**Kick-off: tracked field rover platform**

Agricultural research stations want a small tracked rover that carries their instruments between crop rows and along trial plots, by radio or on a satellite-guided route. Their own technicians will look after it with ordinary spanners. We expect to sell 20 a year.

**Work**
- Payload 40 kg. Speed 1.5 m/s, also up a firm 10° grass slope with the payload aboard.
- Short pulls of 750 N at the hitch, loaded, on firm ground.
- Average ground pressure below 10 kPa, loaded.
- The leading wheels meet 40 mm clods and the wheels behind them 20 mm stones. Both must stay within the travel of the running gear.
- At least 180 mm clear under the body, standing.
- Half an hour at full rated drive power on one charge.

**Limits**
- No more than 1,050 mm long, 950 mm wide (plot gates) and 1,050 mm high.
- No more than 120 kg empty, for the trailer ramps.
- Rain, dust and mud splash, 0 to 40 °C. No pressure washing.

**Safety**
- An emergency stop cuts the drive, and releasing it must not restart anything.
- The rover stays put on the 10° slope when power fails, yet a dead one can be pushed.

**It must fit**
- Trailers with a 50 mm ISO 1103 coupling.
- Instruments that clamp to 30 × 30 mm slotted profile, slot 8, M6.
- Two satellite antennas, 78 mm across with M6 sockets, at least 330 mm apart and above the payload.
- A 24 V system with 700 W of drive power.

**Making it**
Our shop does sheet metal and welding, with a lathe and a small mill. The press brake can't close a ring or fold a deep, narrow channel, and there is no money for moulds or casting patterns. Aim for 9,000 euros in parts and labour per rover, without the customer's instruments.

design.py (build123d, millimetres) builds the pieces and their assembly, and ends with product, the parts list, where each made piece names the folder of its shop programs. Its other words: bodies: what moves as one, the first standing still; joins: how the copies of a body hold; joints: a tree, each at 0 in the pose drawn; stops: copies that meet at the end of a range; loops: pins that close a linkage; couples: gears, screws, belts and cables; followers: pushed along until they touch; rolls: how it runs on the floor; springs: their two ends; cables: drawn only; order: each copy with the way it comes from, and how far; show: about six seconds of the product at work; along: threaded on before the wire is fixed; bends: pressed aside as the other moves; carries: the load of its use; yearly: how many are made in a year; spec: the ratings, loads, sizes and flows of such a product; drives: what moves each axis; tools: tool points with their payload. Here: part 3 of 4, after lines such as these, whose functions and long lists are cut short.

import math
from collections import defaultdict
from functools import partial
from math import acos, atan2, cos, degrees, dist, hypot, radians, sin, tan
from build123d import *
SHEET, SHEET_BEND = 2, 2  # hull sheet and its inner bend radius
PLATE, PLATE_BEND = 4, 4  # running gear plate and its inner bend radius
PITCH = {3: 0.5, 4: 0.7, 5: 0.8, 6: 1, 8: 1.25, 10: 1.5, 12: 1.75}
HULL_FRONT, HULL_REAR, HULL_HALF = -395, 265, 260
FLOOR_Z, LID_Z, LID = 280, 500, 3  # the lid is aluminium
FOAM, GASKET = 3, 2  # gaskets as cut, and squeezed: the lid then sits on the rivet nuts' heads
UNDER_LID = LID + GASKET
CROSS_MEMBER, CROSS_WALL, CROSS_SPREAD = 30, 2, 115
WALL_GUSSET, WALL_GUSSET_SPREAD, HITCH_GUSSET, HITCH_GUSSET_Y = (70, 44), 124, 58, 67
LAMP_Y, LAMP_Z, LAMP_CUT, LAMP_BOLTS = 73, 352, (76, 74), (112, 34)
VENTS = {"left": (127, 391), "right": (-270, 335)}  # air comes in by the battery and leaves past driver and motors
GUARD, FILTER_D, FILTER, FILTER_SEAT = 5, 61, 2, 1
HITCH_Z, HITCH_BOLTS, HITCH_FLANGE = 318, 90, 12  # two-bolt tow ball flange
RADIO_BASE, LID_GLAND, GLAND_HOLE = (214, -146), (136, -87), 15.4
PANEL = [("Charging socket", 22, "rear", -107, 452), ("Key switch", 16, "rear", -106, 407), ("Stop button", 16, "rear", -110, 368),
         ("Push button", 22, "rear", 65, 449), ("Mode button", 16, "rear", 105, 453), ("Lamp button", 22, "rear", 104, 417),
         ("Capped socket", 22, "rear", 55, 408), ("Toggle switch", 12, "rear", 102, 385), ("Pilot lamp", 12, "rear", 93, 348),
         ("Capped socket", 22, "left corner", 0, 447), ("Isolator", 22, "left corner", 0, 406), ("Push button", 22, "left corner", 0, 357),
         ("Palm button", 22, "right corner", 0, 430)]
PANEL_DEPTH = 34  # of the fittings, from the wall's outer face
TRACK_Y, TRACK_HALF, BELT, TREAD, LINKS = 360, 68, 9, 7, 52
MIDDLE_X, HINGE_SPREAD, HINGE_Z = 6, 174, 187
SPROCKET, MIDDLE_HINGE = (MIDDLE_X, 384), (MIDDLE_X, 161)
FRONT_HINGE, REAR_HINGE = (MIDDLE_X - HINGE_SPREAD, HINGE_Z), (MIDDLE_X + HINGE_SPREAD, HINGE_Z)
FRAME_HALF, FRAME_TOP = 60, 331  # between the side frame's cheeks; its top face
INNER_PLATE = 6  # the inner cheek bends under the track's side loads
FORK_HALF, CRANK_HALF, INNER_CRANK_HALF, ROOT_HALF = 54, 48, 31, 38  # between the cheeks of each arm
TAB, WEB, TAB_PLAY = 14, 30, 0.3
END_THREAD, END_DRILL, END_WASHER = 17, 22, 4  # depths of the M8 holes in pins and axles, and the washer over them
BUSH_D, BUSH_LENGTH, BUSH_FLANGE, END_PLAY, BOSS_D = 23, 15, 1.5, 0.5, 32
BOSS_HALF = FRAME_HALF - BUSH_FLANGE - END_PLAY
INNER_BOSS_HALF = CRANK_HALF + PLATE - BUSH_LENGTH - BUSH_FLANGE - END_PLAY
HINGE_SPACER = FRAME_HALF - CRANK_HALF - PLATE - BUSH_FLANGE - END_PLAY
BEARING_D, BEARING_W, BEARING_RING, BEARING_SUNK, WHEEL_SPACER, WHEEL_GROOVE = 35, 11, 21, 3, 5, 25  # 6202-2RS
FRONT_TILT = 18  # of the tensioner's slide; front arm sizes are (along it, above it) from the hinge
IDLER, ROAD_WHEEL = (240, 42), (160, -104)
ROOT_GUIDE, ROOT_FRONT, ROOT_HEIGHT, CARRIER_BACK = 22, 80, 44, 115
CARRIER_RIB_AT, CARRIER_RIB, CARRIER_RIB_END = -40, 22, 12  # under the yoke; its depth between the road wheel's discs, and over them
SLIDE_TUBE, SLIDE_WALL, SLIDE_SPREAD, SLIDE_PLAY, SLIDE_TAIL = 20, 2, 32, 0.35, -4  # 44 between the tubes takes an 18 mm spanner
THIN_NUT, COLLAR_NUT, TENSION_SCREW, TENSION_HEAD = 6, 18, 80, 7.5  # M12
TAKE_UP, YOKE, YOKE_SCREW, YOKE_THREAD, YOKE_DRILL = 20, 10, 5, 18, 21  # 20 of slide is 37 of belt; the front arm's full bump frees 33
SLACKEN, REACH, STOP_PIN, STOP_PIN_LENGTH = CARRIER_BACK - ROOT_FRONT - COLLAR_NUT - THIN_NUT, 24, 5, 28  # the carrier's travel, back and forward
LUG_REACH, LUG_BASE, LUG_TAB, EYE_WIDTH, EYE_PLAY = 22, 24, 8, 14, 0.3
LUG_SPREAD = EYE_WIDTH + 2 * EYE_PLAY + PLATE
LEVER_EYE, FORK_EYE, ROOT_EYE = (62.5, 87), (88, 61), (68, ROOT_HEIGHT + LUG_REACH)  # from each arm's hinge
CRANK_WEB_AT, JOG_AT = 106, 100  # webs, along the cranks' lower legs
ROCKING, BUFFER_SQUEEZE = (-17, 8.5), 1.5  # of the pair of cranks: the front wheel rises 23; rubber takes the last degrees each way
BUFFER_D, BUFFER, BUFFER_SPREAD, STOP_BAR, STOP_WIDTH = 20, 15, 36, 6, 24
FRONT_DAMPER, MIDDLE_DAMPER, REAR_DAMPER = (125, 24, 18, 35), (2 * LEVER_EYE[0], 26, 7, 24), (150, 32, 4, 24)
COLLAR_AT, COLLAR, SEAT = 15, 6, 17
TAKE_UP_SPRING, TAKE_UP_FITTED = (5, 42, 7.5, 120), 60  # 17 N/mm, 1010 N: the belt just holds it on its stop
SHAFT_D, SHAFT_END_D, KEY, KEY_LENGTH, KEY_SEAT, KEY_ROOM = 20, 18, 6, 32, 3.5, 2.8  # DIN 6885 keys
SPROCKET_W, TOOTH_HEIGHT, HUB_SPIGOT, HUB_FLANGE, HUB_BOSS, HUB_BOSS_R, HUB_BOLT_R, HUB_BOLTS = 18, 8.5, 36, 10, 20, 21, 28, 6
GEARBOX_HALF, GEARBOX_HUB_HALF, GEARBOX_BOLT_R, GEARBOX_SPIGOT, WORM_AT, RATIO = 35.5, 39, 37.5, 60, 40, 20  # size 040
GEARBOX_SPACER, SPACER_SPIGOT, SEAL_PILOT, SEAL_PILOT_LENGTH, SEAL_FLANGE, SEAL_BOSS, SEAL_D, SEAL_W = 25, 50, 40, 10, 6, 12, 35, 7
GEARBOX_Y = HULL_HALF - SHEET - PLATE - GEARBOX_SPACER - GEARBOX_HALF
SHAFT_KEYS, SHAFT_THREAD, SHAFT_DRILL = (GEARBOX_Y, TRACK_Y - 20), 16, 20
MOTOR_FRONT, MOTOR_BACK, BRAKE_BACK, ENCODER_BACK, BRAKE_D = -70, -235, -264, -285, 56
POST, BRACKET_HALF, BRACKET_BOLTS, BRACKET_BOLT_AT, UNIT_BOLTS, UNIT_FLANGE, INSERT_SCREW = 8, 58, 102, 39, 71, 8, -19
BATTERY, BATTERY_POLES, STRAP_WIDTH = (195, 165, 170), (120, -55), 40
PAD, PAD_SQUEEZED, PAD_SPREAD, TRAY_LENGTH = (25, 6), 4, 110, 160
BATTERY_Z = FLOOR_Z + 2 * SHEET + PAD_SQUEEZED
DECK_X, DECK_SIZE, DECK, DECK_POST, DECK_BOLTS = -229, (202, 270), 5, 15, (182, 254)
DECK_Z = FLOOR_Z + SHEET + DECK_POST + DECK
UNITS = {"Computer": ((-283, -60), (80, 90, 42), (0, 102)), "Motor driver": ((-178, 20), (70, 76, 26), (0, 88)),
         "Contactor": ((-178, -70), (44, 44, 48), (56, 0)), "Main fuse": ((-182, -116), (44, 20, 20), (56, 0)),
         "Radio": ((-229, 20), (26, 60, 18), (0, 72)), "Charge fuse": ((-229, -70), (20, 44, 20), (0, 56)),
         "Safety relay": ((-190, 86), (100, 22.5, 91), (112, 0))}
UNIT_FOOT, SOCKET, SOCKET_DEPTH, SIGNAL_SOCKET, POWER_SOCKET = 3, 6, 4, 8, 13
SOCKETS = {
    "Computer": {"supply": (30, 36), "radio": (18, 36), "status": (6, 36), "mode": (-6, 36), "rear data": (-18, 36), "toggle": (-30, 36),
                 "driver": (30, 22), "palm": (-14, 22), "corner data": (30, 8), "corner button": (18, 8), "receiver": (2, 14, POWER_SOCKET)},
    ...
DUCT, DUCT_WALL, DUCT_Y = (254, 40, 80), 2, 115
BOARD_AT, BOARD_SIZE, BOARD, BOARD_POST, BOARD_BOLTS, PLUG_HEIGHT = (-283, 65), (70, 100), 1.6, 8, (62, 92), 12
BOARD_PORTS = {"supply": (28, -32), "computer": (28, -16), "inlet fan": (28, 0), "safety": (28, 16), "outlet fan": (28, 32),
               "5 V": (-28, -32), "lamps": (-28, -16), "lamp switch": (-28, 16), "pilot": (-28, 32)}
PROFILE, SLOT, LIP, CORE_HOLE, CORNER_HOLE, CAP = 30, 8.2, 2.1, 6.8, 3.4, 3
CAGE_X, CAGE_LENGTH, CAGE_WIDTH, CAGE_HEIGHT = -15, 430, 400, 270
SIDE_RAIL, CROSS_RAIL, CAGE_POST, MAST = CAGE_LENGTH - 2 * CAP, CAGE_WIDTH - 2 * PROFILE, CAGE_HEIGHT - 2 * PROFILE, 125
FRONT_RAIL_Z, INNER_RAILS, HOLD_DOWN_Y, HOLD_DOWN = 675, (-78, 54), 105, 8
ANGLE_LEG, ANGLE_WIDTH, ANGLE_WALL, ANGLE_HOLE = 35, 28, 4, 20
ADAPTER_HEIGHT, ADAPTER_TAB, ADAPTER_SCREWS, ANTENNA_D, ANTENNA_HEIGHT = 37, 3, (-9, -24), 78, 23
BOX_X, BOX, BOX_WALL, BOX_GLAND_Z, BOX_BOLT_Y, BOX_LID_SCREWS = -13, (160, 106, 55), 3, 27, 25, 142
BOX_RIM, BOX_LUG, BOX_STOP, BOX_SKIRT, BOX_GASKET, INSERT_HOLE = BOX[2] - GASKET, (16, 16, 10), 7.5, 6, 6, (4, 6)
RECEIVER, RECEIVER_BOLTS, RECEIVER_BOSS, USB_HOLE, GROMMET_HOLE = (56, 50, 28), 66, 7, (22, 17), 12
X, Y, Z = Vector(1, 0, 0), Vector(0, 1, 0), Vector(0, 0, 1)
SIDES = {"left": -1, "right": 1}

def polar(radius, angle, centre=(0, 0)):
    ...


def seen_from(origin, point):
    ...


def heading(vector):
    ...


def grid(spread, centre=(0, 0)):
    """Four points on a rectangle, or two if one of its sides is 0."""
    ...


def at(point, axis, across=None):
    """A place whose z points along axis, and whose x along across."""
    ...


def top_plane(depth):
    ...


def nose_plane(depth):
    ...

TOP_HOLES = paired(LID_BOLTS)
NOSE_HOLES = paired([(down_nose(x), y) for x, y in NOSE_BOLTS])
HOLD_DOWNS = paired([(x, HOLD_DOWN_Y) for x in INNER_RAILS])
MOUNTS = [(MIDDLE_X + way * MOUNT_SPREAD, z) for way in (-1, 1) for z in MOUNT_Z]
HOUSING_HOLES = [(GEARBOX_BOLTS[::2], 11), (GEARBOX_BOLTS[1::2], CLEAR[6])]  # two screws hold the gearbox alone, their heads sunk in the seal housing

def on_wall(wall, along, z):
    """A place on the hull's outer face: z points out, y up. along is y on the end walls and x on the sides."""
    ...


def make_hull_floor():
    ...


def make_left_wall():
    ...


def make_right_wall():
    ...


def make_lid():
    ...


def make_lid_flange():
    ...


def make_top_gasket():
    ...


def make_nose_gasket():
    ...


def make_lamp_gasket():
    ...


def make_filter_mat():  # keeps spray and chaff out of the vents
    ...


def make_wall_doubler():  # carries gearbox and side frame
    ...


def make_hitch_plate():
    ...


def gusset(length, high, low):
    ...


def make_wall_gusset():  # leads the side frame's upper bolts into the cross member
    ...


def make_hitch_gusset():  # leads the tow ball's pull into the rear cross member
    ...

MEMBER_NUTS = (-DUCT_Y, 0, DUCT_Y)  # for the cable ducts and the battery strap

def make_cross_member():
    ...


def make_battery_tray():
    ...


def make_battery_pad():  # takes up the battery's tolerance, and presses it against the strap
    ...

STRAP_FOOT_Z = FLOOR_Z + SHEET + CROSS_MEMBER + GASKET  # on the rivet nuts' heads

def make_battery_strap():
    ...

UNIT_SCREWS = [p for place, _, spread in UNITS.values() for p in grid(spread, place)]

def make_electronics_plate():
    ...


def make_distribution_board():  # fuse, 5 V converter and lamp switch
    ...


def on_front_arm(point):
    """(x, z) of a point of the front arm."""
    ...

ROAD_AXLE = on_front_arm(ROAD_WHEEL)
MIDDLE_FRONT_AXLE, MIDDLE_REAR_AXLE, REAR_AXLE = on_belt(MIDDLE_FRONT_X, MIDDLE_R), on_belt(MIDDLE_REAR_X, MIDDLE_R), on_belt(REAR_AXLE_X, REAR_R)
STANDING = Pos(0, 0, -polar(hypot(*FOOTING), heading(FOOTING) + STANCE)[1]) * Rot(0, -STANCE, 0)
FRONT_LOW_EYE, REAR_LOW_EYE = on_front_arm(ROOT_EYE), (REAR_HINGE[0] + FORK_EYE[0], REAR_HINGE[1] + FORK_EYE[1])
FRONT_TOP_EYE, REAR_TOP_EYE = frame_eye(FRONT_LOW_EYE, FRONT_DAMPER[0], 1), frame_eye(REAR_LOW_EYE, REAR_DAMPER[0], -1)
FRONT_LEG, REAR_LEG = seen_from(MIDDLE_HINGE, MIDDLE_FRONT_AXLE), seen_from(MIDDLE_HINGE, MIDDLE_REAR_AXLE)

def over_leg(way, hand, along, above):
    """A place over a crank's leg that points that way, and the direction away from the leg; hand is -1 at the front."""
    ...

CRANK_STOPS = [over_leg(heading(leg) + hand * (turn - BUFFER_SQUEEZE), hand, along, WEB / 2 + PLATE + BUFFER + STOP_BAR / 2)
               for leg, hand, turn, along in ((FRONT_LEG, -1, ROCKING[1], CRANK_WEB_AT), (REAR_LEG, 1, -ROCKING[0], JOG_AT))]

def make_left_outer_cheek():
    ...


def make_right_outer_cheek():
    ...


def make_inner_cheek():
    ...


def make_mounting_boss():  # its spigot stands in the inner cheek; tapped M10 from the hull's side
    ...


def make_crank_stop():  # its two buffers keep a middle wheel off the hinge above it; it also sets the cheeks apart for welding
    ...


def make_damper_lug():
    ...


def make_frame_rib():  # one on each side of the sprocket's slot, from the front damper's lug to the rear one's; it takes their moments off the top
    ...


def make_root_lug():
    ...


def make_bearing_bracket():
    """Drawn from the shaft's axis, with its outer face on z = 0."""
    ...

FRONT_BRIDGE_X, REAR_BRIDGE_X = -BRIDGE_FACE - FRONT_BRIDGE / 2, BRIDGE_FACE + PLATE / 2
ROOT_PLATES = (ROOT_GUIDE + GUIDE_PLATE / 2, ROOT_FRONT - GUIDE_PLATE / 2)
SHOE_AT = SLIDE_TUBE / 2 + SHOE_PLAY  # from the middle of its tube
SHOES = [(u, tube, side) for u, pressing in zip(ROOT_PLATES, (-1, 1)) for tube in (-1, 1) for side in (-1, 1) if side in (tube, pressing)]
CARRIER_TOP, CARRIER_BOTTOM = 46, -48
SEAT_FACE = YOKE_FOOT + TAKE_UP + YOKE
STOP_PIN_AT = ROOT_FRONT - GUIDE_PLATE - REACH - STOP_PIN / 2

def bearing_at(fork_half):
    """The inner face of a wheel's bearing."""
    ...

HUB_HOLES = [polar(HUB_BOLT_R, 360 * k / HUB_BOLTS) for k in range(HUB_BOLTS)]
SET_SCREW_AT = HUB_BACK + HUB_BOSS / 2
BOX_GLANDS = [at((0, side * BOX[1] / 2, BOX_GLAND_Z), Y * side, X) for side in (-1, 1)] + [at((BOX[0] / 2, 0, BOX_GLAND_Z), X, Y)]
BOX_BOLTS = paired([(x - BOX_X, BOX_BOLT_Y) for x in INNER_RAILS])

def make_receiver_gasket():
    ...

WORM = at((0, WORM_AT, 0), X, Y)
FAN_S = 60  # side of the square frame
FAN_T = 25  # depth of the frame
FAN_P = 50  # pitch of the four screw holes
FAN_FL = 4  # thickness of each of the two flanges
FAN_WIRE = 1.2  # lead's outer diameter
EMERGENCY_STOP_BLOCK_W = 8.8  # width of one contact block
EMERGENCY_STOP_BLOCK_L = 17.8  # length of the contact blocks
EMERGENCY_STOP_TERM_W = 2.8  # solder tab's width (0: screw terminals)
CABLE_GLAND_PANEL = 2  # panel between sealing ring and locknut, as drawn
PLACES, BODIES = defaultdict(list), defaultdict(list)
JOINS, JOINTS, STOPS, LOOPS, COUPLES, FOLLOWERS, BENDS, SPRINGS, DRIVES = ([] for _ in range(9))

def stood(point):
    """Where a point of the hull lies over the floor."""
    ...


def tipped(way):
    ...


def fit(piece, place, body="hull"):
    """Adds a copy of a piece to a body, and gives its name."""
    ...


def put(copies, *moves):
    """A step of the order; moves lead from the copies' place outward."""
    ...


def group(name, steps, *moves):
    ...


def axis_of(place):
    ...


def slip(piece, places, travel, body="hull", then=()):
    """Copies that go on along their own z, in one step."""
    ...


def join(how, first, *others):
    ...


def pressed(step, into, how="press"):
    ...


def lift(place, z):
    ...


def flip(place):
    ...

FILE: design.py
def joint(kind, name, on, point, axis, **more):
    JOINTS.append({"name": name, "type": kind, "on": on, "moves": name, "at": stood(point), "axis": tipped(axis), **more})


def hinge(name, on, point, axis, **more):
    joint("hinge", name, on, point, axis, **more)


def swing(pivot, eye, anchor, length, way):
    """How far an arm turns (wheel up is positive) until its damper has that length."""
    low, high = -30.0, 30.0
    for _ in range(40):
        angle = (low + high) / 2
        moved = polar(dist(pivot, eye), heading(seen_from(pivot, eye)) + way * angle, pivot)
        low, high = (angle, high) if dist(moved, anchor) > length else (low, angle)
    return round(angle, 2)

class Side:
    """One track with its frame, arms, wheels, dampers and drive."""

    def __init__(self, name):
        self.name, self.side = name, SIDES[name]
        self.out = Y * self.side
        self.wheels = {}

    def point(self, place, v=0):
        return Vector(place[0], self.side * (TRACK_Y + v), place[1])

    def flat(self, place, v=0, angle=0):
        """For a plate that is drawn as seen from the left."""
        return at(self.point(place, v), -Y, X) * Rot(0, 0, angle)

    def facing(self, place, v, way=1):
        """For a round piece whose z points outward (way 1) or inward."""
        return at(self.point(place, v), self.out * way, X * -self.side * way)

    def across(self, place, normal):
        """For a web that runs across the track and faces that way."""
        return at(self.point(place), (cos(radians(normal)), 0, sin(radians(normal))), Y)

    def front(self, place=(0, 0), v=0):
        return at(self.point(on_front_arm(place), v), Y, (-X).rotate(Axis.Y, FRONT_TILT))

    def lugs(self, piece, eye, angle, on, body):
        lugs = [fit(piece, self.flat(eye, hand * LUG_SPREAD / 2, angle), body) for hand in (-1, 1)]
        join("weld", on, *lugs)
        return lugs

    def eye_bolt(self, eye, body):
        grip = EYE_WIDTH / 2 + EYE_PLAY + PLATE
        return [slip("Cap screw M8x35", [self.facing(eye, grip)], 110, body), slip("Lock nut M8", [self.facing(eye, -grip, -1)], 70, body)]

    def pinned(self, piece, place, half, body, way=1, under_screw=PLATE):
        """A pin or axle with its head on one cheek, and a washer and screw on the other."""
        head, tail = self.facing(place, way * (half + PLATE), way), self.facing(place, -way * (half + under_screw), -way)
        return [slip(piece, [head], 140, body), slip("Heavy washer M8", [tail], 20, body), slip("Cap screw M8x16", [lift(tail, END_WASHER)], 30, body)]

    def hinge_pin(self, place):
        return self.pinned("Hinge pin", place, FRAME_HALF, "hull", 1, INNER_PLATE)

    def bushes(self, boss, place, half, body, ways=(-1, 1)):
        return [pressed(slip("Hinge bush", [self.facing(place, way * half, way)], 30, body), boss) for way in ways]

    def wheel(self, label, piece, place, half, arm, way, move):
        name, size = f"{self.name} {label}", "Long" if half == FORK_HALF else "Short"
        hinge(name, arm, self.point(place), -Y)
        spool = self.wheels[name] = fit(piece, self.flat(place), name)
        steps = [put(spool)]
        for hand in (1, -1):
            seat = self.facing(place, hand * bearing_at(half), hand)
            rings = [fit("Bearing outer ring", seat, name), fit("Bearing inner ring", seat, arm)]
            cup = pressed(slip("Bearing cup", [seat], 30, name), spool)
            join("press", *cup["put"], rings[0])
            steps += [cup, put(rings, self.out * hand * 30), slip("Wheel spacer", [lift(seat, BEARING_W)], 20, arm)]
            if hand > 0:
                steps.append(put(fit(f"{size} bearing tube", self.flat(place), arm), -self.out * 110))
        return group(name, steps, move) + self.pinned(f"{size} axle", place, half, arm, way)

    def damper(self, label, sizes, body_eye, rod_eye, on, to, arm, pivot, trails):
        """Lies between the bodies on and to, and ends the travel of the one that is the arm; trails is 1 if its wheel lies behind its pivot."""
        name, (length, bump, droop, _) = f"{self.name} {label.lower()} damper", sizes
        way = (self.point(rod_eye) - self.point(body_eye)).normalized()
        place = at(self.point(body_eye), way, Y)
        body, rod = fit(f"{label} damper body", place, name), fit(f"{label} damper rod", place, f"{name} rod")
        coil = fit(f"{label} spring", lift(place, COLLAR_AT + COLLAR), to)
        collar = fit(f"{label} spring collar", lift(place, COLLAR_AT), name)
        base, eyes = (to, (body_eye, rod_eye)) if arm == on else (on, (rod_eye, body_eye))
        ends = [swing(pivot, *eyes, length + change, trails) for change in (droop, -bump)]
        reached = [polar(dist(pivot, rod_eye), heading(seen_from(pivot, rod_eye)) + end * trails * (1 if arm == to else -1), pivot) for end in ends]
        leans = [round((heading(seen_from(body_eye, rod_eye)) - heading(seen_from(body_eye, eye)) + 180) % 360 - 180, 2) for eye in reached]
        hinge(name, on, self.point(body_eye), Y, range=sorted(leans))
        joint("slide", f"{name} rod", name, self.point(rod_eye), way, range=[-bump, droop])
        LOOPS.append({"between": [f"{name} rod", to], "at": stood(self.point(rod_eye)), "axis": Y})
        SPRINGS.append({"copy": coil, "from": [name, stood(lift(place, COLLAR_AT + COLLAR).position)], "to": [f"{name} rod", stood(lift(place, length - SEAT).position)]})
        STOPS.extend({"joint": f"{name} rod", "at": end, "between": [body, rod]} for end in (-bump, droop))
        hinge(arm, base, self.point(pivot), -Y * trails, range=ends, holds_by="load")  # a wheel hangs right down only over a hollow
        STOPS.extend({"joint": moved, "at": end, "between": [body, rod]} for moved, limits in ((arm, ends), (name, leans)) for end in limits)
        return name, [put([body, rod]), put(coil, -way * 130), put(collar, -way * 50)]

    def by_crank(self, place, normal):
        """For a plate that runs across the track, at a place seen from the middle hinge; its x points inward."""
        return self.across((MIDDLE_HINGE[0] + place[0], MIDDLE_HINGE[1] + place[1]), normal) * Rot(0, 0, 90 + 90 * self.side)

    def striker(self, leg, hand, along, on, body, buffers):
        place = self.by_crank(*over_leg(heading(leg), hand, along, (WEB + PLATE) / 2))
        step = slip("Front striker" if hand < 0 else "Rear striker", [place], 30, body)
        join("weld", on, *step["put"])
        BENDS.extend([buffer, step["put"][0]] for buffer in buffers)
        STOPS.append({"joint": f"{self.name} front crank", "at": ROCKING[hand < 0], "between": [step["put"][0], buffers[0]]})
        return step

    def frame(self):
        outer = fit(f"{self.name.title()} outer cheek", self.flat(MIDDLE_HINGE, FRAME_HALF + PLATE))
        inner = fit("Inner cheek", self.flat(MIDDLE_HINGE, -FRAME_HALF - INNER_PLATE / 2))
        bosses = [fit("Mounting boss", self.facing(p, -FRAME_HALF - INNER_PLATE, -1)) for p in MOUNTS]
        stops = [self.by_crank(*stop) for stop in CRANK_STOPS]
        bars = [fit("Crank stop", place) for place in stops]
        join("weld", inner, outer, *bosses, *bars)
        join("weld", outer, *bars)
        lugs = [self.lugs("Frame lug", eye, 180, outer, "hull") for eye in (FRONT_TOP_EYE, REAR_TOP_EYE)]
        between_lugs = ((FRONT_TOP_EYE[0] + REAR_TOP_EYE[0]) / 2, FRAME_TOP - PLATE)
        ribs = [fit("Frame rib", self.flat(between_lugs, hand * (LUG_SPREAD / 2 + PLATE))) for hand in (-1, 1)]
        for rib, *ends in zip(ribs, *lugs):
            join("weld", rib, outer, *ends)
        nuts = [at(self.point(p, BRACKET_BOLT_AT), -Z) for p in grid((BRACKET_BOLTS, 0), (MIDDLE_X, FRAME_TOP - PLATE))]
        steps = [put(outer), put(lugs[0] + lugs[1], -Z * 250), put(ribs, -Z * 250), *(put(copies, -self.out * 50) for copies in (bars, inner, bosses)),
                 pressed(slip("Clinch nut M6", nuts, 250), outer)]
        self.buffers = []
        for stop in stops:
            seats = [flip(stop * Pos(x, y, -STOP_BAR / 2)) for x, y in grid((BUFFER_SPREAD, 0))]
            self.buffers.append([fit("Buffer", seat) for seat in seats])
            steps += [put([buffer, fit("Buffer stud", seat)], axis_of(seat) * 90) for buffer, seat in zip(self.buffers[-1], seats)]
        return steps

    def rear_fork(self):
        arm = f"{self.name} rear fork"
        cheeks = [fit("Fork cheek", self.flat(REAR_HINGE, hand * (FORK_HALF + PLATE / 2)), arm) for hand in (-1, 1)]
        cover, boss = fit("Fork web", self.flat(REAR_HINGE), arm), fit("Hinge boss", self.flat(REAR_HINGE), arm)
        for cheek in cheeks:
            join("weld", cheek, cover, boss)
        steps = [put(cover), put(self.lugs("Arm lug", REAR_LOW_EYE, 0, cover, arm), Z * 50), put(cheeks[0], -self.out * 50), put(cheeks[1], self.out * 50), put(boss, self.out * 140)]
        steps += self.bushes(boss, REAR_HINGE, BOSS_HALF, arm)
        steps += self.wheel("rear wheel", "Rear wheel", REAR_AXLE, FORK_HALF, arm, -1, (X - Z) * 160)
        damper = self.damper("Rear", REAR_DAMPER, REAR_LOW_EYE, REAR_TOP_EYE, arm, "hull", arm, REAR_HINGE, 1)
        steps += group(*damper, Z * 100) + self.eye_bolt(REAR_LOW_EYE, arm)
        return group(arm, steps, X * 200) + self.hinge_pin(REAR_HINGE) + self.eye_bolt(REAR_TOP_EYE, "hull")

    def bell_cranks(self):
        front, rear = f"{self.name} front crank", f"{self.name} rear crank"
        eyes = [(MIDDLE_X + way * LEVER_EYE[0], MIDDLE_HINGE[1] + LEVER_EYE[1]) for way in (-1, 1)]
        bridges = [self.across((MIDDLE_X + x, eyes[0][1]), 0) for x in (FRONT_BRIDGE_X, REAR_BRIDGE_X)]

        cheeks = [fit("Front crank cheek", self.flat(MIDDLE_HINGE, hand * (CRANK_HALF + PLATE / 2)), front) for hand in (-1, 1)]
        webs = [fit("Front crank bridge", bridges[0], front), fit("Crank web", self.across(polar(CRANK_WEB_AT, heading(FRONT_LEG), MIDDLE_HINGE), heading(FRONT_LEG) - 180), front)]
        steps = [put(webs[0]), put(self.lugs("Arm lug", eyes[0], -90, webs[0], front), X * 50), put(cheeks[0], -self.out * 50), put(webs[1], self.out * 50), put(cheeks[1], self.out * 50)]
        steps.append(self.striker(FRONT_LEG, -1, CRANK_WEB_AT, webs[1], front, self.buffers[0]))
        bosses = [fit("Crank boss", self.flat(MIDDLE_HINGE, hand * (CRANK_HALF + PLATE - BUSH_LENGTH / 2)), front) for hand in (-1, 1)]
        for hand, cheek, boss in zip((-1, 1), cheeks, bosses):
            join("weld", cheek, boss, *webs)
            steps.append(put(boss, self.out * hand * 40))
        for hand, boss in zip((-1, 1), bosses):
            steps += self.bushes(boss, MIDDLE_HINGE, CRANK_HALF + PLATE, front, (hand,))
        steps += self.wheel("front middle wheel", "Middle wheel", MIDDLE_FRONT_AXLE, CRANK_HALF, front, 1, (-X - Z) * 90)
        # The two cranks rock together like a balance, and close on each other against their damper
        hinge(front, "hull", self.point(MIDDLE_HINGE), Y, range=ROCKING, holds_by="load")
        damper = self.damper("Middle", MIDDLE_DAMPER, *eyes, front, rear, rear, MIDDLE_HINGE, 1)
        steps += group(*damper, Z * 100) + self.eye_bolt(eyes[0], front)

        leg = heading(REAR_LEG)
        cheeks = [fit("Rear crank cheek", self.flat(MIDDLE_HINGE, hand * (INNER_CRANK_HALF + PLATE / 2)), rear) for hand in (-1, 1)]
        tips = [fit("Rear crank tip", self.flat(MIDDLE_HINGE, hand * (CRANK_HALF + PLATE / 2), leg), rear) for hand in (-1, 1)]
        bridge, boss = fit("Rear crank bridge", bridges[1], rear), fit("Inner boss", self.flat(MIDDLE_HINGE), rear)
        jog = fit("Rear crank web", self.across(polar(JOG_AT, leg, MIDDLE_HINGE), leg), rear)
        for cheek, tip in zip(cheeks, tips):
            join("weld", cheek, bridge, boss, jog)
            join("weld", tip, jog)
        inner = [put(bridge), put(self.lugs("Frame lug", eyes[1], 90, bridge, rear), -X * 50), put(cheeks[0], -self.out * 50), put(cheeks[1], self.out * 50),
                 put(boss, self.out * 100), put(jog, X * 80), put(tips[0], -self.out * 50), put(tips[1], self.out * 50),
                 self.striker(REAR_LEG, 1, JOG_AT, jog, rear, self.buffers[1])]
        inner += self.bushes(boss, MIDDLE_HINGE, INNER_BOSS_HALF, rear)
        inner += self.wheel("rear middle wheel", "Middle wheel", MIDDLE_REAR_AXLE, CRANK_HALF, rear, -1, (X - Z) * 90)
        steps += group(rear, inner, X * 150) + self.eye_bolt(eyes[1], rear)
        steps += [slip("Hinge spacer", [self.facing(MIDDLE_HINGE, hand * (FRAME_HALF - HINGE_SPACER / 2), hand)], 20) for hand in (-1, 1)]
        return group(f"{self.name} bell cranks", steps, -Z * 25, -X * 2.5, -Z * 200) + self.hinge_pin(MIDDLE_HINGE)

    def front_arm(self):
        arm, carrier, take_up, adjuster, lock = (f"{self.name} {part}" for part in ("front arm", "tensioner", "take up", "tension nut", "lock nut"))
        frame = Plane(self.front())
        ahead, above = frame.x_dir, frame.y_dir
        on_slide = lambda u, way=1, w=0: at(frame.origin + ahead * u + above * w, ahead * way, Y * way)

        cheeks = [fit("Root cheek", self.front(v=hand * (ROOT_HALF + PLATE / 2)), arm) for hand in (-1, 1)]
        plates = [fit("Root plate", at(frame.origin + ahead * u, ahead, -Y), arm) for u in ROOT_PLATES]
        bridge = fit("Root bridge", at(self.point(on_front_arm((ROOT_EYE[0], ROOT_HEIGHT))), above, ahead), arm)
        boss, lugs = fit("Hinge boss", self.flat(FRONT_HINGE), arm), self.lugs("Root lug", FRONT_LOW_EYE, -FRONT_TILT, bridge, arm)
        for cheek in cheeks:
            join("weld", cheek, boss, bridge, *plates)
        join("weld", plates[1], bridge, *lugs)
        steps = [put(cheeks[0]), put(plates, self.out * 50), put(cheeks[1], self.out * 50), put(bridge, above * 50), put(lugs, above * 50), put(boss, self.out * 140)]
        steps += self.bushes(boss, FRONT_HINGE, BOSS_HALF, arm)
        for u, tube, side in SHOES:
            sole = at(frame.origin + ahead * u + above * (tube * SLIDE_SPREAD + side * SHOE_AT), above * side, ahead)
            steps.append(put(fit("Guide shoe", sole, arm), above * -side * 8, ahead * 90))

        halves = [fit(f"{hand.title()} carrier half", self.front(), carrier) for hand in SIDES]
        gusset = fit("Carrier gusset", at(frame.origin + above * (CARRIER_TOP - PLATE / 2), above, ahead), carrier)
        rib = fit("Carrier rib", at(frame.origin + above * CARRIER_RIB_AT, above, ahead), carrier)
        tubes = [fit("Slide tube", self.front((0, way * SLIDE_SPREAD)), carrier) for way in (-1, 1)]
        join("weld", *halves)
        for half in halves:
            join("weld", half, gusset, rib, *tubes)
        yoke, coil = fit("Spring yoke", self.front(), carrier), fit("Take-up spring", on_slide(SEAT_FACE), carrier)
        seat, screw = (fit(piece, on_slide(SEAT_FACE), take_up) for piece in ("Spring seat", "Tension screw"))
        nuts = [fit("Nut M12", on_slide(ROOT_FRONT), adjuster), fit("Thin nut M12", on_slide(ROOT_FRONT + COLLAR_NUT), lock)]
        # The yoke is pressed home in a vice, and its screws go in through the tubes
        cage = [put(yoke), put(coil, -ahead * 100), *group(take_up, [put(seat), put(screw, ahead * 90)], -ahead * 50)]
        slider = [put(halves[0]), put(halves[1], Y * 30), put(gusset, above * 60), put(rib, -above * 60), put(tubes, -ahead * 50),
                  *group(f"{self.name} spring cage", cage, ahead * 220),
                  slip("Cap screw M5x20", [on_slide(CARRIER_BACK, -1, w) for w in (-SLIDE_SPREAD, SLIDE_SPREAD)], 150, carrier), *(put(copy, -ahead * 130) for copy in nuts[::-1])]
        slider += self.wheel("idler", "Front wheel", on_front_arm(IDLER), FORK_HALF, carrier, 1, ahead * 120)
        slider += self.wheel("front road wheel", "Front wheel", ROAD_AXLE, FORK_HALF, carrier, 1, -above * 120)
        pin = fit("Stop pin", at(self.point(on_front_arm((STOP_PIN_AT, SLIDE_SPREAD + SLIDE_TUBE / 2))), -above), carrier)
        join("press", tubes[1], pin)
        steps += group(carrier, slider, ahead * 130) + [put(pin, above * 50)]

        damper = self.damper("Front", FRONT_DAMPER, FRONT_LOW_EYE, FRONT_TOP_EYE, arm, "hull", arm, FRONT_HINGE, -1)
        steps += group(*damper, Z * 100) + self.eye_bolt(FRONT_LOW_EYE, arm)
        # The belt pushes the carrier back until the tension nut bears on the root. The nut is turned until the yoke's tongue meets the screw's head, and is locked.
        # When the arm rises and frees belt, the spring drives the carrier forward; the tubes are greased
        turns = [round(360 * end / PITCH[12]) for end in (-SLACKEN - TAKE_UP, REACH - TAKE_UP)]
        joint("slide", carrier, arm, frame.origin, ahead, range=[-SLACKEN, REACH])
        joint("slide", take_up, carrier, frame.origin, -ahead, range=[0, TAKE_UP], holds_by="load")
        joint("screw", lock, take_up, frame.origin, -ahead, pitch=PITCH[12], range=[turns[0], 0], after={take_up: TAKE_UP}, holds_by=nuts[::-1])
        joint("screw", adjuster, take_up, frame.origin, -ahead, pitch=PITCH[12], range=turns, after={take_up: TAKE_UP, lock: turns[0]}, holds_by=nuts)
        FOLLOWERS.append({"joint": carrier, "between": [nuts[0], plates[1]], "toward": -1})
        SPRINGS.append({"copy": coil, "from": [take_up, stood(on_slide(SEAT_FACE).position)], "to": [carrier, stood(on_slide(SEAT_FACE + TAKE_UP_FITTED).position)]})
        STOPS.extend([{"joint": take_up, "at": 0, "between": [screw, yoke]}, {"joint": take_up, "at": TAKE_UP, "between": [seat, halves[0]]},
                      {"joint": lock, "at": 0, "between": nuts}, {"joint": lock, "at": turns[0], "between": [nuts[1], halves[0]]},
                      {"joint": adjuster, "at": turns[0], "between": nuts}, {"joint": carrier, "at": REACH, "between": [pin, plates[1]]}])
        return group(arm, steps, -X * 150) + self.hinge_pin(FRONT_HINGE) + self.eye_bolt(FRONT_TOP_EYE, "hull")

    def drive(self):
        name, rotor = f"{self.name} sprocket", f"{self.name} rotor"
        shaft_at = lambda y, way=1: self.facing(SPROCKET, y - TRACK_Y, way)
        box = self.flat(SPROCKET, GEARBOX_Y - TRACK_Y)
        case, hub = fit("Gearbox case", box), fit("Gearbox wheel", box, name)
        stator, brake, encoder = (fit(f"Motor {part}", box * WORM) for part in ("stator", "brake", "encoder"))
        armature = fit("Motor rotor", box * WORM, rotor)
        hinge(name, "hull", self.point(SPROCKET), -Y)
        hinge(rotor, "hull", (box * WORM).position, X)
        COUPLES.append({"follows": rotor, "drive": name, "ratio": RATIO, "between": [armature, hub], "unit": True})
        # 1.12 N m x 20 x 0.8 takes the loaded rover up 10 deg at 1.5 m/s; running light on a full battery it makes 2 m/s. The driver allows the peak forward only, and 37 N m in reverse
        DRIVES.append({"joint": name, "by": [stator, armature], "rated": 18, "peak": 40, "speed": 900, "brake": True})
        wall = shaft_at(HULL_HALF)
        spacer = slip("Gearbox spacer", [lift(wall, -SHEET - PLATE)], 40)
        steps = group(f"{self.name} gearmotor", [put([case, hub, stator, armature, brake, encoder]), spacer], -self.out * 60, Z * 200)
        steps.append(slip("Cap screw M6x45", [wall * Pos(p) for p in HOUSING_HOLES[0][0]], 60))

        keys = [fit("Parallel key", shaft_at(y) * at((0, d / 2 - KEY_SEAT, 0), Y, Z), name) for y, d in zip(SHAFT_KEYS, (SHAFT_END_D, SHAFT_D))]
        shaft = fit("Drive shaft", shaft_at(0), name)
        join("press", shaft, *keys)
        steps += group(f"{self.name} shaft", [put(shaft), put(keys[0], Z * 20)], self.out * 130)
        end = shaft_at(GEARBOX_Y - GEARBOX_HUB_HALF, -1)
        steps += [slip("Shaft washer", [end], 20, name), slip("Cap screw M6x16", [lift(end, 2)], 30, name)]  # the key takes the torque

        # The seal faces outward, packed with grease between its lips; it goes on over a fitting sleeve that covers the keyseat
        housing = fit("Seal housing", wall)
        steps += group(f"{self.name} seal", [put(housing), pressed(slip("Shaft seal", [lift(wall, SEAL_BOSS - 0.5 - SEAL_W)], 20), housing)], self.out * 180)
        steps += [slip("Cap screw M6x50", [wall * Pos(x, y, SEAL_FLANGE) for x, y in HOUSING_HOLES[1][0]], 60), put(keys[1], Z * 20)]

        middle = shaft_at(TRACK_Y)
        self.sprocket, holes = fit("Sprocket", middle, name), [middle * Pos(x, y, SPROCKET_W / 2) for x, y in HUB_HOLES]
        steps += group(name, [put(fit("Sprocket hub", middle, name)), put(self.sprocket, self.out * 40), slip("Wide washer M6", holes, 20, name),
                              slip("Cap screw M6x30", [lift(p, 1.6) for p in holes], 40, name)], self.out * 120)
        return steps + [slip("Set screw M6x8", [middle * at((0, SHAFT_D / 2 - KEY_SEAT + KEY + 8, SET_SCREW_AT), Y)], 15, name)]

    def outer_bearing(self):
        """The unit's bolts stay slack until the bracket is down, so that the shaft centres it."""
        face = self.facing(SPROCKET, FRAME_HALF)
        bolts = [face * Pos(p) for p in grid((UNIT_BOLTS, 0))]
        unit = [fit("Bearing housing", lift(face, -PLATE)), fit("Bearing insert", lift(face, -PLATE), f"{self.name} sprocket")]
        bracket = [put(fit("Bearing bracket", face)), put(unit, -self.out * 60), slip("Cap screw M8x25", bolts, 30),
                   slip("Lock nut M8", [flip(lift(p, -PLATE - UNIT_FLANGE)) for p in bolts], 30)]
        feet = [at(self.point(p, BRACKET_BOLT_AT), Z) for p in grid((BRACKET_BOLTS, 0), (MIDDLE_X, FRAME_TOP))]
        return [slip("Bracket post", [lift(p, POST / 2) for p in feet], 20), *group(f"{self.name} bearing bracket", bracket, self.out * 60),
                slip("Cap screw M6x25", [lift(p, POST + PLATE) for p in feet], 80),
                slip("Set screw M5x5", [face * at((0, SHAFT_D / 2 + 5, INSERT_SCREW - PLATE), Y)], 30, f"{self.name} sprocket")]

    def steps(self):
        steps = self.drive() + group(f"{self.name} side frame", self.frame() + self.bell_cranks() + self.rear_fork() + self.front_arm(), -Z * 300)
        bolts = [self.facing(p, HULL_HALF - SHEET - PLATE - TRACK_Y, -1) for p in MOUNTS]
        steps += [slip("Washer M10", bolts, 145, then=[Z * 250]), slip("Cap screw M10x30", [lift(p, 2) for p in bolts], 145, then=[Z * 250]), *self.outer_bearing()]
        track = fit("Track", self.flat((0, 0)))
        for name, spool in self.wheels.items():
            COUPLES.append({"follows": name, "drive": f"{self.name} sprocket", "between": [spool, self.sprocket], "belt": track})
        return steps + [{"put": [track], "in_place": "wound"}]


def hull_steps():
    floor, walls = fit("Hull floor", Pos(0, 0, FLOOR_Z)), [fit("Left wall", Location()), fit("Right wall", Location())]
    doublers = [fit("Wall doubler", at((MIDDLE_X, side * (HULL_HALF - SHEET - PLATE / 2), SPROCKET[1]), -Y, X)) for side in (-1, 1)]
    spots = grid((2 * CROSS_SPREAD, 0), (MIDDLE_X, 0))
    members = [fit("Cross member", Pos(x, y, FLOOR_Z + SHEET + CROSS_MEMBER / 2)) for x, y in spots]
    tray, flange = fit("Battery tray", Pos(MIDDLE_X, 0, FLOOR_Z + SHEET)), fit("Lid flange", Location())
    hitch = fit("Hitch plate", lift(on_wall("rear", 0, HITCH_Z), -SHEET - PLATE))
    join("weld", floor, tray, *walls, *members)
    join("weld", *walls)
    for wall, doubler in zip(walls, doublers):
        join("weld", wall, doubler, flange, hitch)
        join("weld", doubler, *members)
    ribs = []
    for side, doubler in zip((-1, 1), doublers):
        for way, member in zip((-1, 1), members):
            foot = (MIDDLE_X + way * WALL_GUSSET_SPREAD, side * (HULL_HALF - SHEET - PLATE), FLOOR_Z + SHEET + CROSS_MEMBER)
            ribs.append(fit("Wall gusset", at(foot, -X * side, -Y * side)))
            join("weld", ribs[-1], doubler, member)
        ribs.append(fit("Hitch gusset", at((HULL_REAR - SHEET - PLATE, side * HITCH_GUSSET_Y, FLOOR_Z + SHEET), Y, -X)))
        join("weld", ribs[-1], hitch, floor, members[1])
    steps = [put(floor), put(tray, Z * 60), put(walls[0], Z * 30), put(walls[1], Z * 30), *(put(copies, Z * 250) for copies in (doublers, members, hitch, ribs)), put(flange, Z * 120)]
    steps.append(pressed(slip("Rivet nut M5", [top_plane(UNDER_LID).location * Pos(p) for p in TOP_HOLES], 30), flange, "crimp"))
    steps.append(pressed(slip("Rivet nut M5", [nose_plane(UNDER_LID).location * Pos(p) for p in NOSE_HOLES], 30), flange, "crimp"))
    steps += [pressed(slip("Rivet nut M5", [Pos(x, y, STRAP_FOOT_Z - GASKET) for y in MEMBER_NUTS], 250), member, "crimp") for (x, _), member in zip(spots, members)]
    pads = slip("Battery pad", [Pos(x, y, FLOOR_Z + 2 * SHEET) for x, y in grid((0, PAD_SPREAD), (MIDDLE_X, 0))], 250)
    join("glue", tray, *pads["put"])
    return steps + [pads], flange


def through_bolts(screw, nut_piece, places, above, below, then=()):
    """Screws from outside the hull, and their nuts from inside."""
    return [slip(screw, [lift(p, above) for p in places], 60), slip(nut_piece, [flip(lift(p, -below)) for p in places], 40, then=then)]


def fan_place(name):
    """A fan blows toward its struts: the left one inward, the right one outward. Their leads point up."""
    inside = lift(on_wall(name, *VENTS[name]), -SHEET)
    return flip(inside) if name == "right" else lift(inside, -FAN_T) * Rot(0, 0, 180)


def fitting_steps():
    flange = on_wall("rear", 0, HITCH_Z)
    bolts = [flange * Pos(p) for p in grid((HITCH_BOLTS, 0))]
    steps = [slip("Tow ball", [flange], 40), slip("Washer M16", [lift(p, HITCH_FLANGE) for p in bolts], 100),
             *through_bolts("Cap screw M16x45", "Lock nut M16", bolts, HITCH_FLANGE + 3, SHEET + PLATE, [Z * 250])]
    for name, side in SIDES.items():
        lamp, vent = on_wall("front", side * LAMP_Y, LAMP_Z), on_wall(name, *VENTS[name])
        steps += [slip("Lamp gasket", [lamp], 20), put([fit(part, lift(lamp, GASKET)) for part in ("Lamp", "Lamp reflector")], -X * 70),
                  *through_bolts("Cap screw M4x16", "Lock nut M4", [lamp * Pos(p) for p in grid(LAMP_BOLTS)], GASKET + 4, SHEET)]
        bolts, fan = [vent * Pos(p) for p in grid((FAN_P, FAN_P))], fan_place(name)
        hinge(f"{name} fan", "hull", fan.position, Y)
        steps.append(put([fit("Fan frame", fan), fit("Fan rotor", fan, f"{name} fan"), fit("Fan leads", fan)], -Y * side * 50, Z * 200))
        steps += [slip("Lock nut M4", [flip(lift(p, -SHEET - FAN_FL))], 2, then=[(p.position - vent.position) / 3, -Y * side * 60, Z * 200]) for p in bolts]
        steps += [slip("Fan guard", [vent], 20), slip("Cap screw M4x20", [lift(p, GUARD) for p in bolts], 60),
                  slip("Filter mat", [lift(vent, FILTER_SEAT)], 20), slip("Fan grille", [vent], 20)]
    second = {"Charging socket": "Charging insert", "Key switch": "Switch key", "Isolator": "Isolator lever", "Lamp button": "Lamp button cap"}
    for piece, d, wall, y, z in sorted(PANEL, key=lambda fitting: fitting[-1]):  # lowest first: the keys hang down
        place = on_wall(wall, y, z)
        if piece == "Stop button":
            steps += [put([fit(piece, place), fit("Stop button head", place)], X * 50), slip("Stop button nut", [place], -60, then=[Z * 200]), slip("Stop button contacts", [place], -40, then=[Z * 200])]
        else:
            parts = [fit(part, place) for part in (piece, second.get(piece)) if part]
            steps += [put(parts, axis_of(place) * 50), slip(f"Panel nut M{d}", [flip(lift(place, -SHEET))], 45)]
    return steps


def electronics_steps():
    posts = [Pos(x, y, FLOOR_Z + SHEET) for x, y in grid(DECK_BOLTS, (DECK_X, 0))]
    steps = [slip("Standoff M4x15", posts, 30), slip("Button screw M4x10", [flip(lift(p, -SHEET)) for p in posts], 20)]
    feet = [Pos(x, y, DECK_Z) for x, y in grid(BOARD_BOLTS, BOARD_AT)]
    deck = [put(fit("Electronics plate", Pos(0, 0, DECK_Z))), put([fit(name, Pos(*place, DECK_Z)) for name, (place, *_) in UNITS.items()], Z * 60),
            slip("Cap screw M4x8", [Pos(x, y, DECK_Z + UNIT_FOOT) for x, y in UNIT_SCREWS], 60),
            slip("Standoff M3x8", feet, 60), slip("Button screw M3x8", [flip(lift(p, -DECK)) for p in feet], 20),
            slip("Distribution board", [Pos(*BOARD_AT, DECK_Z + BOARD_POST)], 60), slip("Button screw M3x6", [lift(p, BOARD_POST + BOARD) for p in feet], 60)]
    steps += group("electronics", deck, Z * 250) + [slip("Button screw M4x10", [lift(p, DECK_POST + DECK) for p in posts], 60)]
    ducts = [Pos(x, y, STRAP_FOOT_Z) for x, y in grid((0, 2 * DUCT_Y), (MIDDLE_X, 0))]
    feet = [duct * Pos(x, y, DUCT_WALL) for duct in ducts for x, y in grid((2 * CROSS_SPREAD, 0))]
    steps += [slip("Cable duct", ducts, 250), slip("Wide washer M5", feet, 250), slip("Cap screw M5x16", [lift(p, 1) for p in feet], 250)]
    return steps + [slip("Battery", [Pos(MIDDLE_X, 0, BATTERY_Z)], 250), slip("Battery strap", [Pos(MIDDLE_X, 0, STRAP_FOOT_Z)], 250),
                    slip("Cap screw M5x16", [Pos(x, y, STRAP_FOOT_Z + SHEET) for x, y in grid((2 * CROSS_SPREAD, 0), (MIDDLE_X, 0))], 200)]


def gland_steps(place, wall, then=()):
    return [put([fit(piece, place) for piece in ("Gland body", "Gland seal", "Gland dome")], axis_of(place) * 30),
            slip("Gland nut", [lift(place, CABLE_GLAND_PANEL - wall)], -15, then=then)]


def lid_steps(flange):
    """Lid, payload frame and receiver go on and come off as one."""
    gaskets = [fit(piece, plane(UNDER_LID).location) for piece, plane in (("Top gasket", top_plane), ("Nose gasket", nose_plane))]
    join("glue", flange, *gaskets)
    lid, base = fit("Lid", Location()), Pos(*RADIO_BASE, LID_Z)
    parts = [put(lid), pressed(slip("Clinch nut M6", [at((x, y, LID_Z - LID), -Z) for x, y in HOLD_DOWNS], 20), lid),
             slip("Radio antenna", [base], 50), slip("Panel nut M12", [flip(lift(base, -LID))], 45), *gland_steps(Pos(*LID_GLAND, LID_Z), LID)]
    steps = [put(gasket, Z * 30) for gasket in gaskets] + group("lid", parts + cage_steps(), Z * 130)
    for plane, holes in ((top_plane(0), TOP_HOLES), (nose_plane(0), NOSE_HOLES)):
        steps += [slip("Wide washer M5", [plane.location * Pos(p) for p in holes], 20), slip("Cap screw M5x16", [plane.location * Pos(x, y, 1) for x, y in holes], 30)]
    plug = fit("USB plug", Pos(*USB_PLUG, LID_Z) * Rot(0, 0, USB_ANGLE))
    join("rests", plug, lid)
    return steps + [put(plug, Z * 40)]


class Rail:
    """A length of profile, with the nuts in its slots and the brackets that are screwed to it on the bench."""

    def __init__(self, piece, middle, along):
        self.copy, self.along = fit(piece, at(middle, along, Z if along != Z else X)), along
        self.nuts, self.bench, self.later = [], [], []

    def nut(self, face, d=6):
        self.nuts.append(fit(f"Hammer nut M{d}", at(lift(face, -LIP).position, axis_of(face), self.along)))

    def bracket(self, other, corner, along_self, along_other, piece="Angle bracket", screw="Cap screw M6x12"):
        self.bench.append(put(fit(piece, at(corner, along_other, along_self)), along_other * 50))
        for rail, way, normal, steps in ((self, along_self, along_other, self.bench), (other, along_other, along_self, self.later)):
            face = at(corner + way * ANGLE_HOLE, normal, way)
            rail.nut(face)
            steps.append(slip(screw, [lift(face, ANGLE_WALL)], 40))

    def caps(self, length):
        middle = PLACES["Side rail"][int(self.copy.rpartition("-")[2]) - 1]
        self.bench += [pressed(slip("End cap", [lift(end, length / 2)], 20), self.copy) for end in (middle, flip(middle))]

    def steps(self, *moves):
        return group(self.copy.lower(), [put(self.copy), put(self.nuts, self.along * 450), *self.bench], *moves)


MAST_Y, MAST_TOP = (CAGE_WIDTH - PROFILE) / 2, LID_Z + CAGE_HEIGHT + MAST
BOX_PLACE = Pos(BOX_X, 0, LID_Z + PROFILE)
USB_PLUG, USB_ANGLE = (120, 8), -25

def cage_steps():
    half, inner = PROFILE / 2, CROSS_RAIL / 2
    low, high = LID_Z + half, LID_Z + CAGE_HEIGHT - half
    front, rear = CAGE_X - SIDE_RAIL / 2 + half, CAGE_X + SIDE_RAIL / 2 - half
    base, top = ({side: Rail("Side rail", (CAGE_X, side * MAST_Y, z), X) for side in (-1, 1)} for z in (low, high))
    posts = {(x, side): Rail("Post", (x, side * MAST_Y, (low + high) / 2), Z) for x in (front, rear) for side in (-1, 1)}
    cross, upper, masts, antennas = [], [], [], []
    # Cross rails of the base: piece, x, and whether the left and the right bracket lie behind (1) or before it
    for piece, x, ways in (("Cross rail", front, (1, 1)), ("Inner rail", INNER_RAILS[0], (1, -1)), ("Inner rail", INNER_RAILS[1], (-1, 1)), ("Cross rail", rear, (-1, -1))):
        cross.append(Rail(piece, (x, 0, low), Y))
        for side, way in zip((-1, 1), ways):
            cross[-1].bracket(base[side], Vector(x + way * half, side * inner, low), -Y * side, X * way)
    for (x, side), post in posts.items():
        way = X if x == front else -X
        post.bracket(base[side], Vector(x, side * MAST_Y, low + half) + way * half, Z, way)
        top[side].bracket(post, Vector(x, side * MAST_Y, high - half) + way * half, way, -Z)
    for x, z in ((front, FRONT_RAIL_Z), (rear, high)):
        upper.append(Rail("Cross rail", (x, 0, z), Y))
        for side in (-1, 1):
            upper[-1].bracket(posts[x, side], Vector(x, side * inner, z - half), -Y * side, -Z)
    for side in (-1, 1):
        masts.append(Rail("Mast", (CAGE_X, side * MAST_Y, MAST_TOP - MAST / 2), Z))
        masts[-1].bracket(top[side], Vector(CAGE_X + half, side * MAST_Y, high + half), Z, X, "Black angle bracket", "Black screw M6x12")
        end = Pos(CAGE_X, side * MAST_Y, MAST_TOP)
        seat = flip(lift(end, ADAPTER_HEIGHT - 6))
        antenna = [put(fit("Antenna adapter", end)), slip("Antenna", [lift(end, ADAPTER_HEIGHT)], 20), slip("Washer M6", [seat], 90), slip("Cap screw M6x16", [lift(seat, 1.6)], 90)]
        antennas += group(f"antenna {len(masts)}", antenna, Z * 50)
        for way in (-1, 1):
            faces = [end * at((way * half, 0, z), X * way) for z in ADAPTER_SCREWS]
            for face in faces:
                masts[-1].nut(face, 3)
            antennas.append(slip("Button screw M3x10", [lift(face, ADAPTER_TAB + 0.2) for face in faces], 20))
        for rail in (base[side], top[side]):
            rail.caps(SIDE_RAIL)
    box_bolts = [BOX_PLACE * Pos(p) for p in BOX_BOLTS]
    for place, rail in zip(box_bolts, (cross[1], cross[1], cross[2], cross[2])):
        rail.nut(place)

    steps = base[-1].steps()
    for rail in cross:
        steps += rail.steps(Y * 40) + rail.later[:1]
    steps += base[1].steps(Y * 40) + [rail.later[1] for rail in cross]
    for rail in (*posts.values(), *top.values(), *upper, *masts):
        steps += rail.steps(Z * 130) + rail.later
    blocks = [Pos(x, y, LID_Z + PROFILE) for x, y in HOLD_DOWNS]
    steps = group("payload frame", steps + antennas, Z * 60)
    steps += [slip("Hold down", blocks, 30), slip("Washer M6", [lift(p, HOLD_DOWN) for p in blocks], 20), slip("Cap screw M6x50", [lift(p, HOLD_DOWN + 1.6) for p in blocks], 70)]

    box = fit("Receiver box", BOX_PLACE)
    lugs, bosses = ([BOX_PLACE * Pos(x, y, z) for x, y in grid((spread, 0))] for spread, z in ((BOX_LID_SCREWS, BOX[2]), (RECEIVER_BOLTS, RECEIVER_BOSS)))
    # The knurled inserts are melted in, not pressed cold
    parts = [put(box), pressed(slip("Insert M3", lugs + bosses, 70), box), *(step for place in BOX_GLANDS for step in gland_steps(BOX_PLACE * place, BOX_WALL, [Z * 60])),
             slip("Grommet", [BOX_PLACE * at((BOX[0] / 2, *USB_HOLE), X)], 20), slip("Receiver", [lift(BOX_PLACE, RECEIVER_BOSS)], 70), slip("Button screw M3x8", [lift(p, UNIT_FOOT) for p in bosses], 70)]
    steps += group("receiver box", parts, Z * 280)
    steps += [slip("Wide washer M6", [lift(p, BOX_WALL) for p in box_bolts], 70), slip("Cap screw M6x12", [lift(p, BOX_WALL + 1.6) for p in box_bolts], 70)]
    foam = pressed(slip("Receiver gasket", [lift(BOX_PLACE, BOX_RIM)], 30), box, "glue")
    return steps + [foam, slip("Receiver lid", [lift(BOX_PLACE, BOX[2])], 30), slip("Button screw M3x8", [lift(p, BOX_WALL) for p in lugs], 20)]


def order():
    steps, flange = hull_steps()
    return steps + fitting_steps() + Side("left").steps() + Side("right").steps() + electronics_steps() + lid_steps(flange)


ORDER = order()


# ---------------------------------------------------------------- harness
def lead(d, finish, *corners):
    """A cable along straight runs, rounded at each corner."""
    corners = [Vector(c) for c in corners]
    ways = [(b - a).normalized() for a, b in zip(corners, corners[1:])]
    through = [["hull", corners[0], ways[0]]]
    for k, corner in enumerate(corners[1:-1]):
        room = min((corner - corners[k]).length * (0.9 if k == 0 else 0.49), (corners[k + 2] - corner).length * (0.9 if k == len(corners) - 3 else 0.49))
        reach = min(room, max(5 * d * tan(radians(ways[k].get_angle(ways[k + 1]) / 2)), 3 * d))
        through += [["hull", corner - ways[k] * reach, ways[k]], ["hull", corner + ways[k + 1] * reach, ways[k + 1]]]
    return {"d": d, "finish": finish, "through": through + [["hull", corners[-1], ways[-1]]]}


def looped(d, first, *points, last):
    """A free cable through points, leaving along first and arriving along last."""
    points = [Vector(p) for p in points]
    ways = [first, *((b - a).normalized() for a, b in zip(points, points[2:])), last]
    return {"d": d, "finish": "black rubber", "through": [["hull", p, way] for p, way in zip(points, ways)]}


def terminal(unit, socket):
    (x, y), size, _ = UNITS[unit]
    dx, dy = SOCKETS[unit][socket][:2]
    return Vector(x + dx, y + dy, DECK_Z + size[2] + SOCKET - SOCKET_DEPTH)


def port(name, dy=0):
    return Vector(BOARD_AT[0] + BOARD_PORTS[name][0], BOARD_AT[1] + BOARD_PORTS[name][1] + dy, DECK_Z + BOARD_POST + BOARD + PLUG_HEIGHT)


def level(point, z):
    return Vector(point.X, point.Y, z)


def arch(d, finish, start, end, z):
    return lead(d, finish, start, level(start, z), level(end, z), end)


def behind(fitting, dz=0, reach=24, aside=0):
    """The terminal at the back of a panel fitting, and a point straight behind it."""
    place = on_wall(*PANEL[fitting][2:]) * Pos(aside, dz, -PANEL_DEPTH)
    return place.position, lift(place, -reach).position


def trunk(start, y, z, end, d=3, finish="black plastic", run=10, over=None):
    """Forward through a duct in the lane (y, z) and so far beyond it, up to the height over if there is one, and down to its socket."""
    rear, front = MIDDLE_X + DUCT[0] / 2 + 17, MIDDLE_X - DUCT[0] / 2 - run
    rise = [(front, y, z), (front - 20, y, over)] if over else [(front, y, z)] if y != end.Y else []
    return lead(d, finish, *start, (rear, y, z), *rise, level(end, over or z), end)


def cables():
    red, black, grey, yellow = "red plastic", "black plastic", "grey plastic", "yellow plastic"
    computer, driver, contactor, fuse, radio, charge, relay = (partial(terminal, unit) for unit in SOCKETS)
    plus, minus = (Vector(x, y, BATTERY_Z + BATTERY[2] + 9) for x, y in grid((BATTERY_POLES[0], 0), (MIDDLE_X, BATTERY_POLES[1])))
    found = [
        lead(7, red, plus - X * 9, (-130, plus.Y, plus.Z), level(fuse("in"), plus.Z), fuse("in")),
        trunk(behind(10, -5, 30), fuse("out").Y, 356, fuse("out"), 7, red), trunk(behind(10, 5, 30), -105, 383, contactor("in"), 7, red),  # through the isolator
        arch(7, red, contactor("out"), driver("plus"), 385),
        lead(7, black, minus + Y * 9, (minus.X, driver("minus").Y, minus.Z), level(driver("minus"), minus.Z), driver("minus")),
        arch(3, red, contactor("tap"), port("supply", -2.5), 366), arch(3, black, driver("return"), port("supply", 2.5), 350),
        arch(3, red, fuse("tap"), charge("out"), 364), trunk(behind(0, 4), -102, 344, charge("in"), 3, red, 84), lead(3, black, *behind(0, -4), (130, minus.Y, minus.Z), minus + X * 9),
        arch(4, black, port("computer"), computer("supply"), 376), arch(3, black, port("5 V"), radio("supply"), 344),
        arch(3, grey, computer("radio"), radio("data"), 362), arch(3, grey, computer("driver"), driver("data"), 392),
        trunk(behind(5), 122, 372, port("lamp switch"), run=150), trunk(behind(8), 128, 352, port("pilot"), run=150),
    ]
    found += [trunk(behind(fitting), y, z, computer(socket), 3, grey, run) for fitting, y, z, socket, run in (
        (4, 116, 387, "mode", 146), (6, 104, 380, "rear data", 152), (7, 110, 366, "toggle", 158), (12, 128, 381, "palm", 164), (9, -128, 372, "corner data", 104), (11, -128, 364, "corner button", 110))]

    # The safety relay and all that it watches or switches
    tabs = grid((EMERGENCY_STOP_BLOCK_W, EMERGENCY_STOP_BLOCK_L - 1.6 * EMERGENCY_STOP_TERM_W))
    found += [trunk(behind(2, dz, 16, aside), y, z, relay(f"stop {k + 1}"), 2, yellow, over=over)
              for k, ((aside, dz), (y, z, over)) in enumerate(zip(tabs, ((-129, 381, 432), (-129, 388, 436), (-122, 381, 440), (-122, 388, 444))))]
    found += [arch(3, red, port("safety"), relay("supply"), 412), trunk(behind(1), -114, 374, relay("key"), 3, yellow, over=413),
              trunk(behind(3), 108, 387, relay("reset"), 3, yellow, over=430),
              arch(3, yellow, relay("coil"), contactor("coil"), 418), arch(3, yellow, relay("mirror"), contactor("mirror"), 424),
              arch(3, yellow, relay("enable"), driver("enable"), 410), arch(3, yellow, driver("brakes"), relay("brakes"), 408), arch(3, grey, relay("status"), computer("status"), 410)]

    tips = {name: (fan_place(name) * Pos(0, -FAN_S / 2 - 12, FAN_WIRE)).position for name in SIDES}
    found += [trunk([tips["left"], level(tips["left"], 450), (180, -140, 430)], -121, 366, port("inlet fan"), over=450), arch(3, black, port("outlet fan"), tips["right"], 392)]
    # Both leads from the lid hang in a loop behind the battery, so it can be lifted 250 and unplugged
    base = Vector(*RADIO_BASE, LID_Z - PANEL_DEPTH)
    found.append(lead(3, black, base, level(base, 440), (196, -84, 350), (150, -50, 330), (150, 76, 330), (150, 76, 474), (-180, 76, 474), level(radio("antenna"), 474), radio("antenna")))
    motor_z, brake_x, encoder_x = SPROCKET[1] + WORM_AT, MIDDLE_X + (MOTOR_BACK + BRAKE_BACK) / 2, MIDDLE_X + ENCODER_BACK + 10
    for name, side in SIDES.items():
        back = Vector(HULL_FRONT - GASKET + 50, side * LAMP_Y, LAMP_Z + 25)
        found.append(lead(3, black, port("lamps", side * 2.5), level(port("lamps", side * 2.5), back.Z), (back.X + 18, back.Y, back.Z), back))
        for finish, start in ((red, driver(f"{name} plus")), (black, driver(f"{name} minus"))):
            found.append(lead(4, finish, start, level(start, motor_z), (start.X, side * (GEARBOX_Y - 50), motor_z)))
        start = driver(f"{name} encoder")
        found.append(lead(3, grey, start, level(start, 456), (encoder_x, side * 80, 456), (encoder_x, side * 130, motor_z), (encoder_x, side * (GEARBOX_Y - 26), motor_z)))
        start = relay(f"{name} brake")
        found.append(lead(3, black, start, level(start, motor_z), (brake_x, side * 126, motor_z), (brake_x, side * (GEARBOX_Y - BRAKE_D / 2), motor_z)))

    gland_z, antenna_z, stub = LID_Z + PROFILE + BOX_GLAND_Z, MAST_TOP + ADAPTER_HEIGHT + 9, CAGE_X + ANTENNA_D / 2 + 7
    tails = {-1: [(100, -152, 882), (124, -128, 775), (112, -122, 640), (80, -132, 566), (40, -165, 541), (4, -160, 545), (BOX_X, -116, gland_z)],
             1: [(108, 160, 876), (132, 148, 780), (100, 145, 655), (50, 140, 590), (0, 132, 562), (BOX_X, 102, gland_z)]}
    for side, tail in tails.items():
        found.append(looped(5, X, (stub, side * MAST_Y, antenna_z), *tail, (BOX_X, side * 76, gland_z), (BOX_X, side * RECEIVER[1] / 2, gland_z), last=-Y * side))
        found[-1]["through"][-2][2] = -Y * side
    # The data lead lies in a spare loop on the lid, and goes down through its gland
    end, coil_z = computer("receiver"), LID_Z + 5
    inside = lead(7, "black rubber", (*LID_GLAND, LID_Z + 26), (*LID_GLAND, 340), (LID_GLAND[0], 62, 340), (LID_GLAND[0], 62, 466), (-200, 62, 466), level(end, 456), end)
    found.append(looped(7, X, (BOX_X + RECEIVER[0] / 2, 0, gland_z), (BOX_X + BOX[0] / 2 + 24, 0, gland_z), (130, 28, 535), (152, 78, coil_z + 4), (140, 122, coil_z), (98, 118, coil_z),
                        (80, 70, coil_z), (79, 0, coil_z), (84, -50, 518), (100, -76, 550), (124, -85, 552), (*LID_GLAND, LID_Z + 26), last=-Z))
    found[-1]["through"][1][2] = X
    found[-1]["through"] += inside["through"][1:]
    tail = Vector(*polar(-11, USB_ANGLE, USB_PLUG), LID_Z + 4)
    usb_z = LID_Z + PROFILE + USB_HOLE[1]
    found.append(looped(3, X, (BOX_X + RECEIVER[0] / 2, USB_HOLE[0], usb_z), (BOX_X + BOX[0] / 2 + 6, USB_HOLE[0], usb_z), (92, 20, 526), tail, last=Vector(*polar(1, USB_ANGLE))))
    found[-1]["through"][1][2] = X
    return [{**cable, "through": [[body, stood(point), tipped(way)] for body, point, way in cable["through"]]} for cable in found]


def placed(piece, shape):
    return [STANDING * place * shape for place in PLACES[piece]]


if __name__ == "__main__":
    assembly = Compound(children=[
        *placed("Hull floor", make_hull_floor()),  # Hull floor
        *placed("Left wall", make_left_wall()),  # Left wall
        *placed("Right wall", make_right_wall()),  # Right wall
        *placed("Lid flange", make_lid_flange()),  # Lid flange
        *placed("Lid", make_lid()),  # Lid
        *placed("Wall doubler", make_wall_doubler()),  # Wall doubler
        *placed("Hitch plate", make_hitch_plate()),  # Hitch plate
        *placed("Hitch gusset", make_hitch_gusset()),  # Hitch gusset
        *placed("Wall gusset", make_wall_gusset()),  # Wall gusset
        *placed("Cross member", make_cross_member()),  # Cross member
        *placed("Battery tray", make_battery_tray()),  # Battery tray
        *placed("Battery strap", make_battery_strap()),  # Battery strap
        *placed("Battery pad", make_battery_pad()),  # Battery pad
        *placed("Top gasket", make_top_gasket()),  # Top gasket
        *placed("Nose gasket", make_nose_gasket()),  # Nose gasket
        *placed("Lamp gasket", make_lamp_gasket()),  # Lamp gasket
        *placed("Receiver gasket", make_receiver_gasket()),  # Receiver gasket
        *placed("Filter mat", make_filter_mat()),  # Filter mat
        *placed("Electronics plate", make_electronics_plate()),  # Electronics plate
        *placed("Distribution board", make_distribution_board()),  # Distribution board
        *placed("Left outer cheek", make_left_outer_cheek()),  # Left outer cheek
        *placed("Right outer cheek", make_right_outer_cheek()),  # Right outer cheek
        *placed("Inner cheek", make_inner_cheek()),  # Inner cheek
        *placed("Mounting boss", make_mounting_boss()),  # Mounting boss
        *placed("Crank stop", make_crank_stop()),  # Crank stop
        *placed("Frame lug", make_damper_lug()),  # Frame lug
        *placed("Frame rib", make_frame_rib()),  # Frame rib
        *placed("Arm lug", make_damper_lug()),  # Arm lug
        *placed("Root lug", make_root_lug()),  # Root lug
        *placed("Bearing bracket", make_bearing_bracket()),  # Bearing bracket
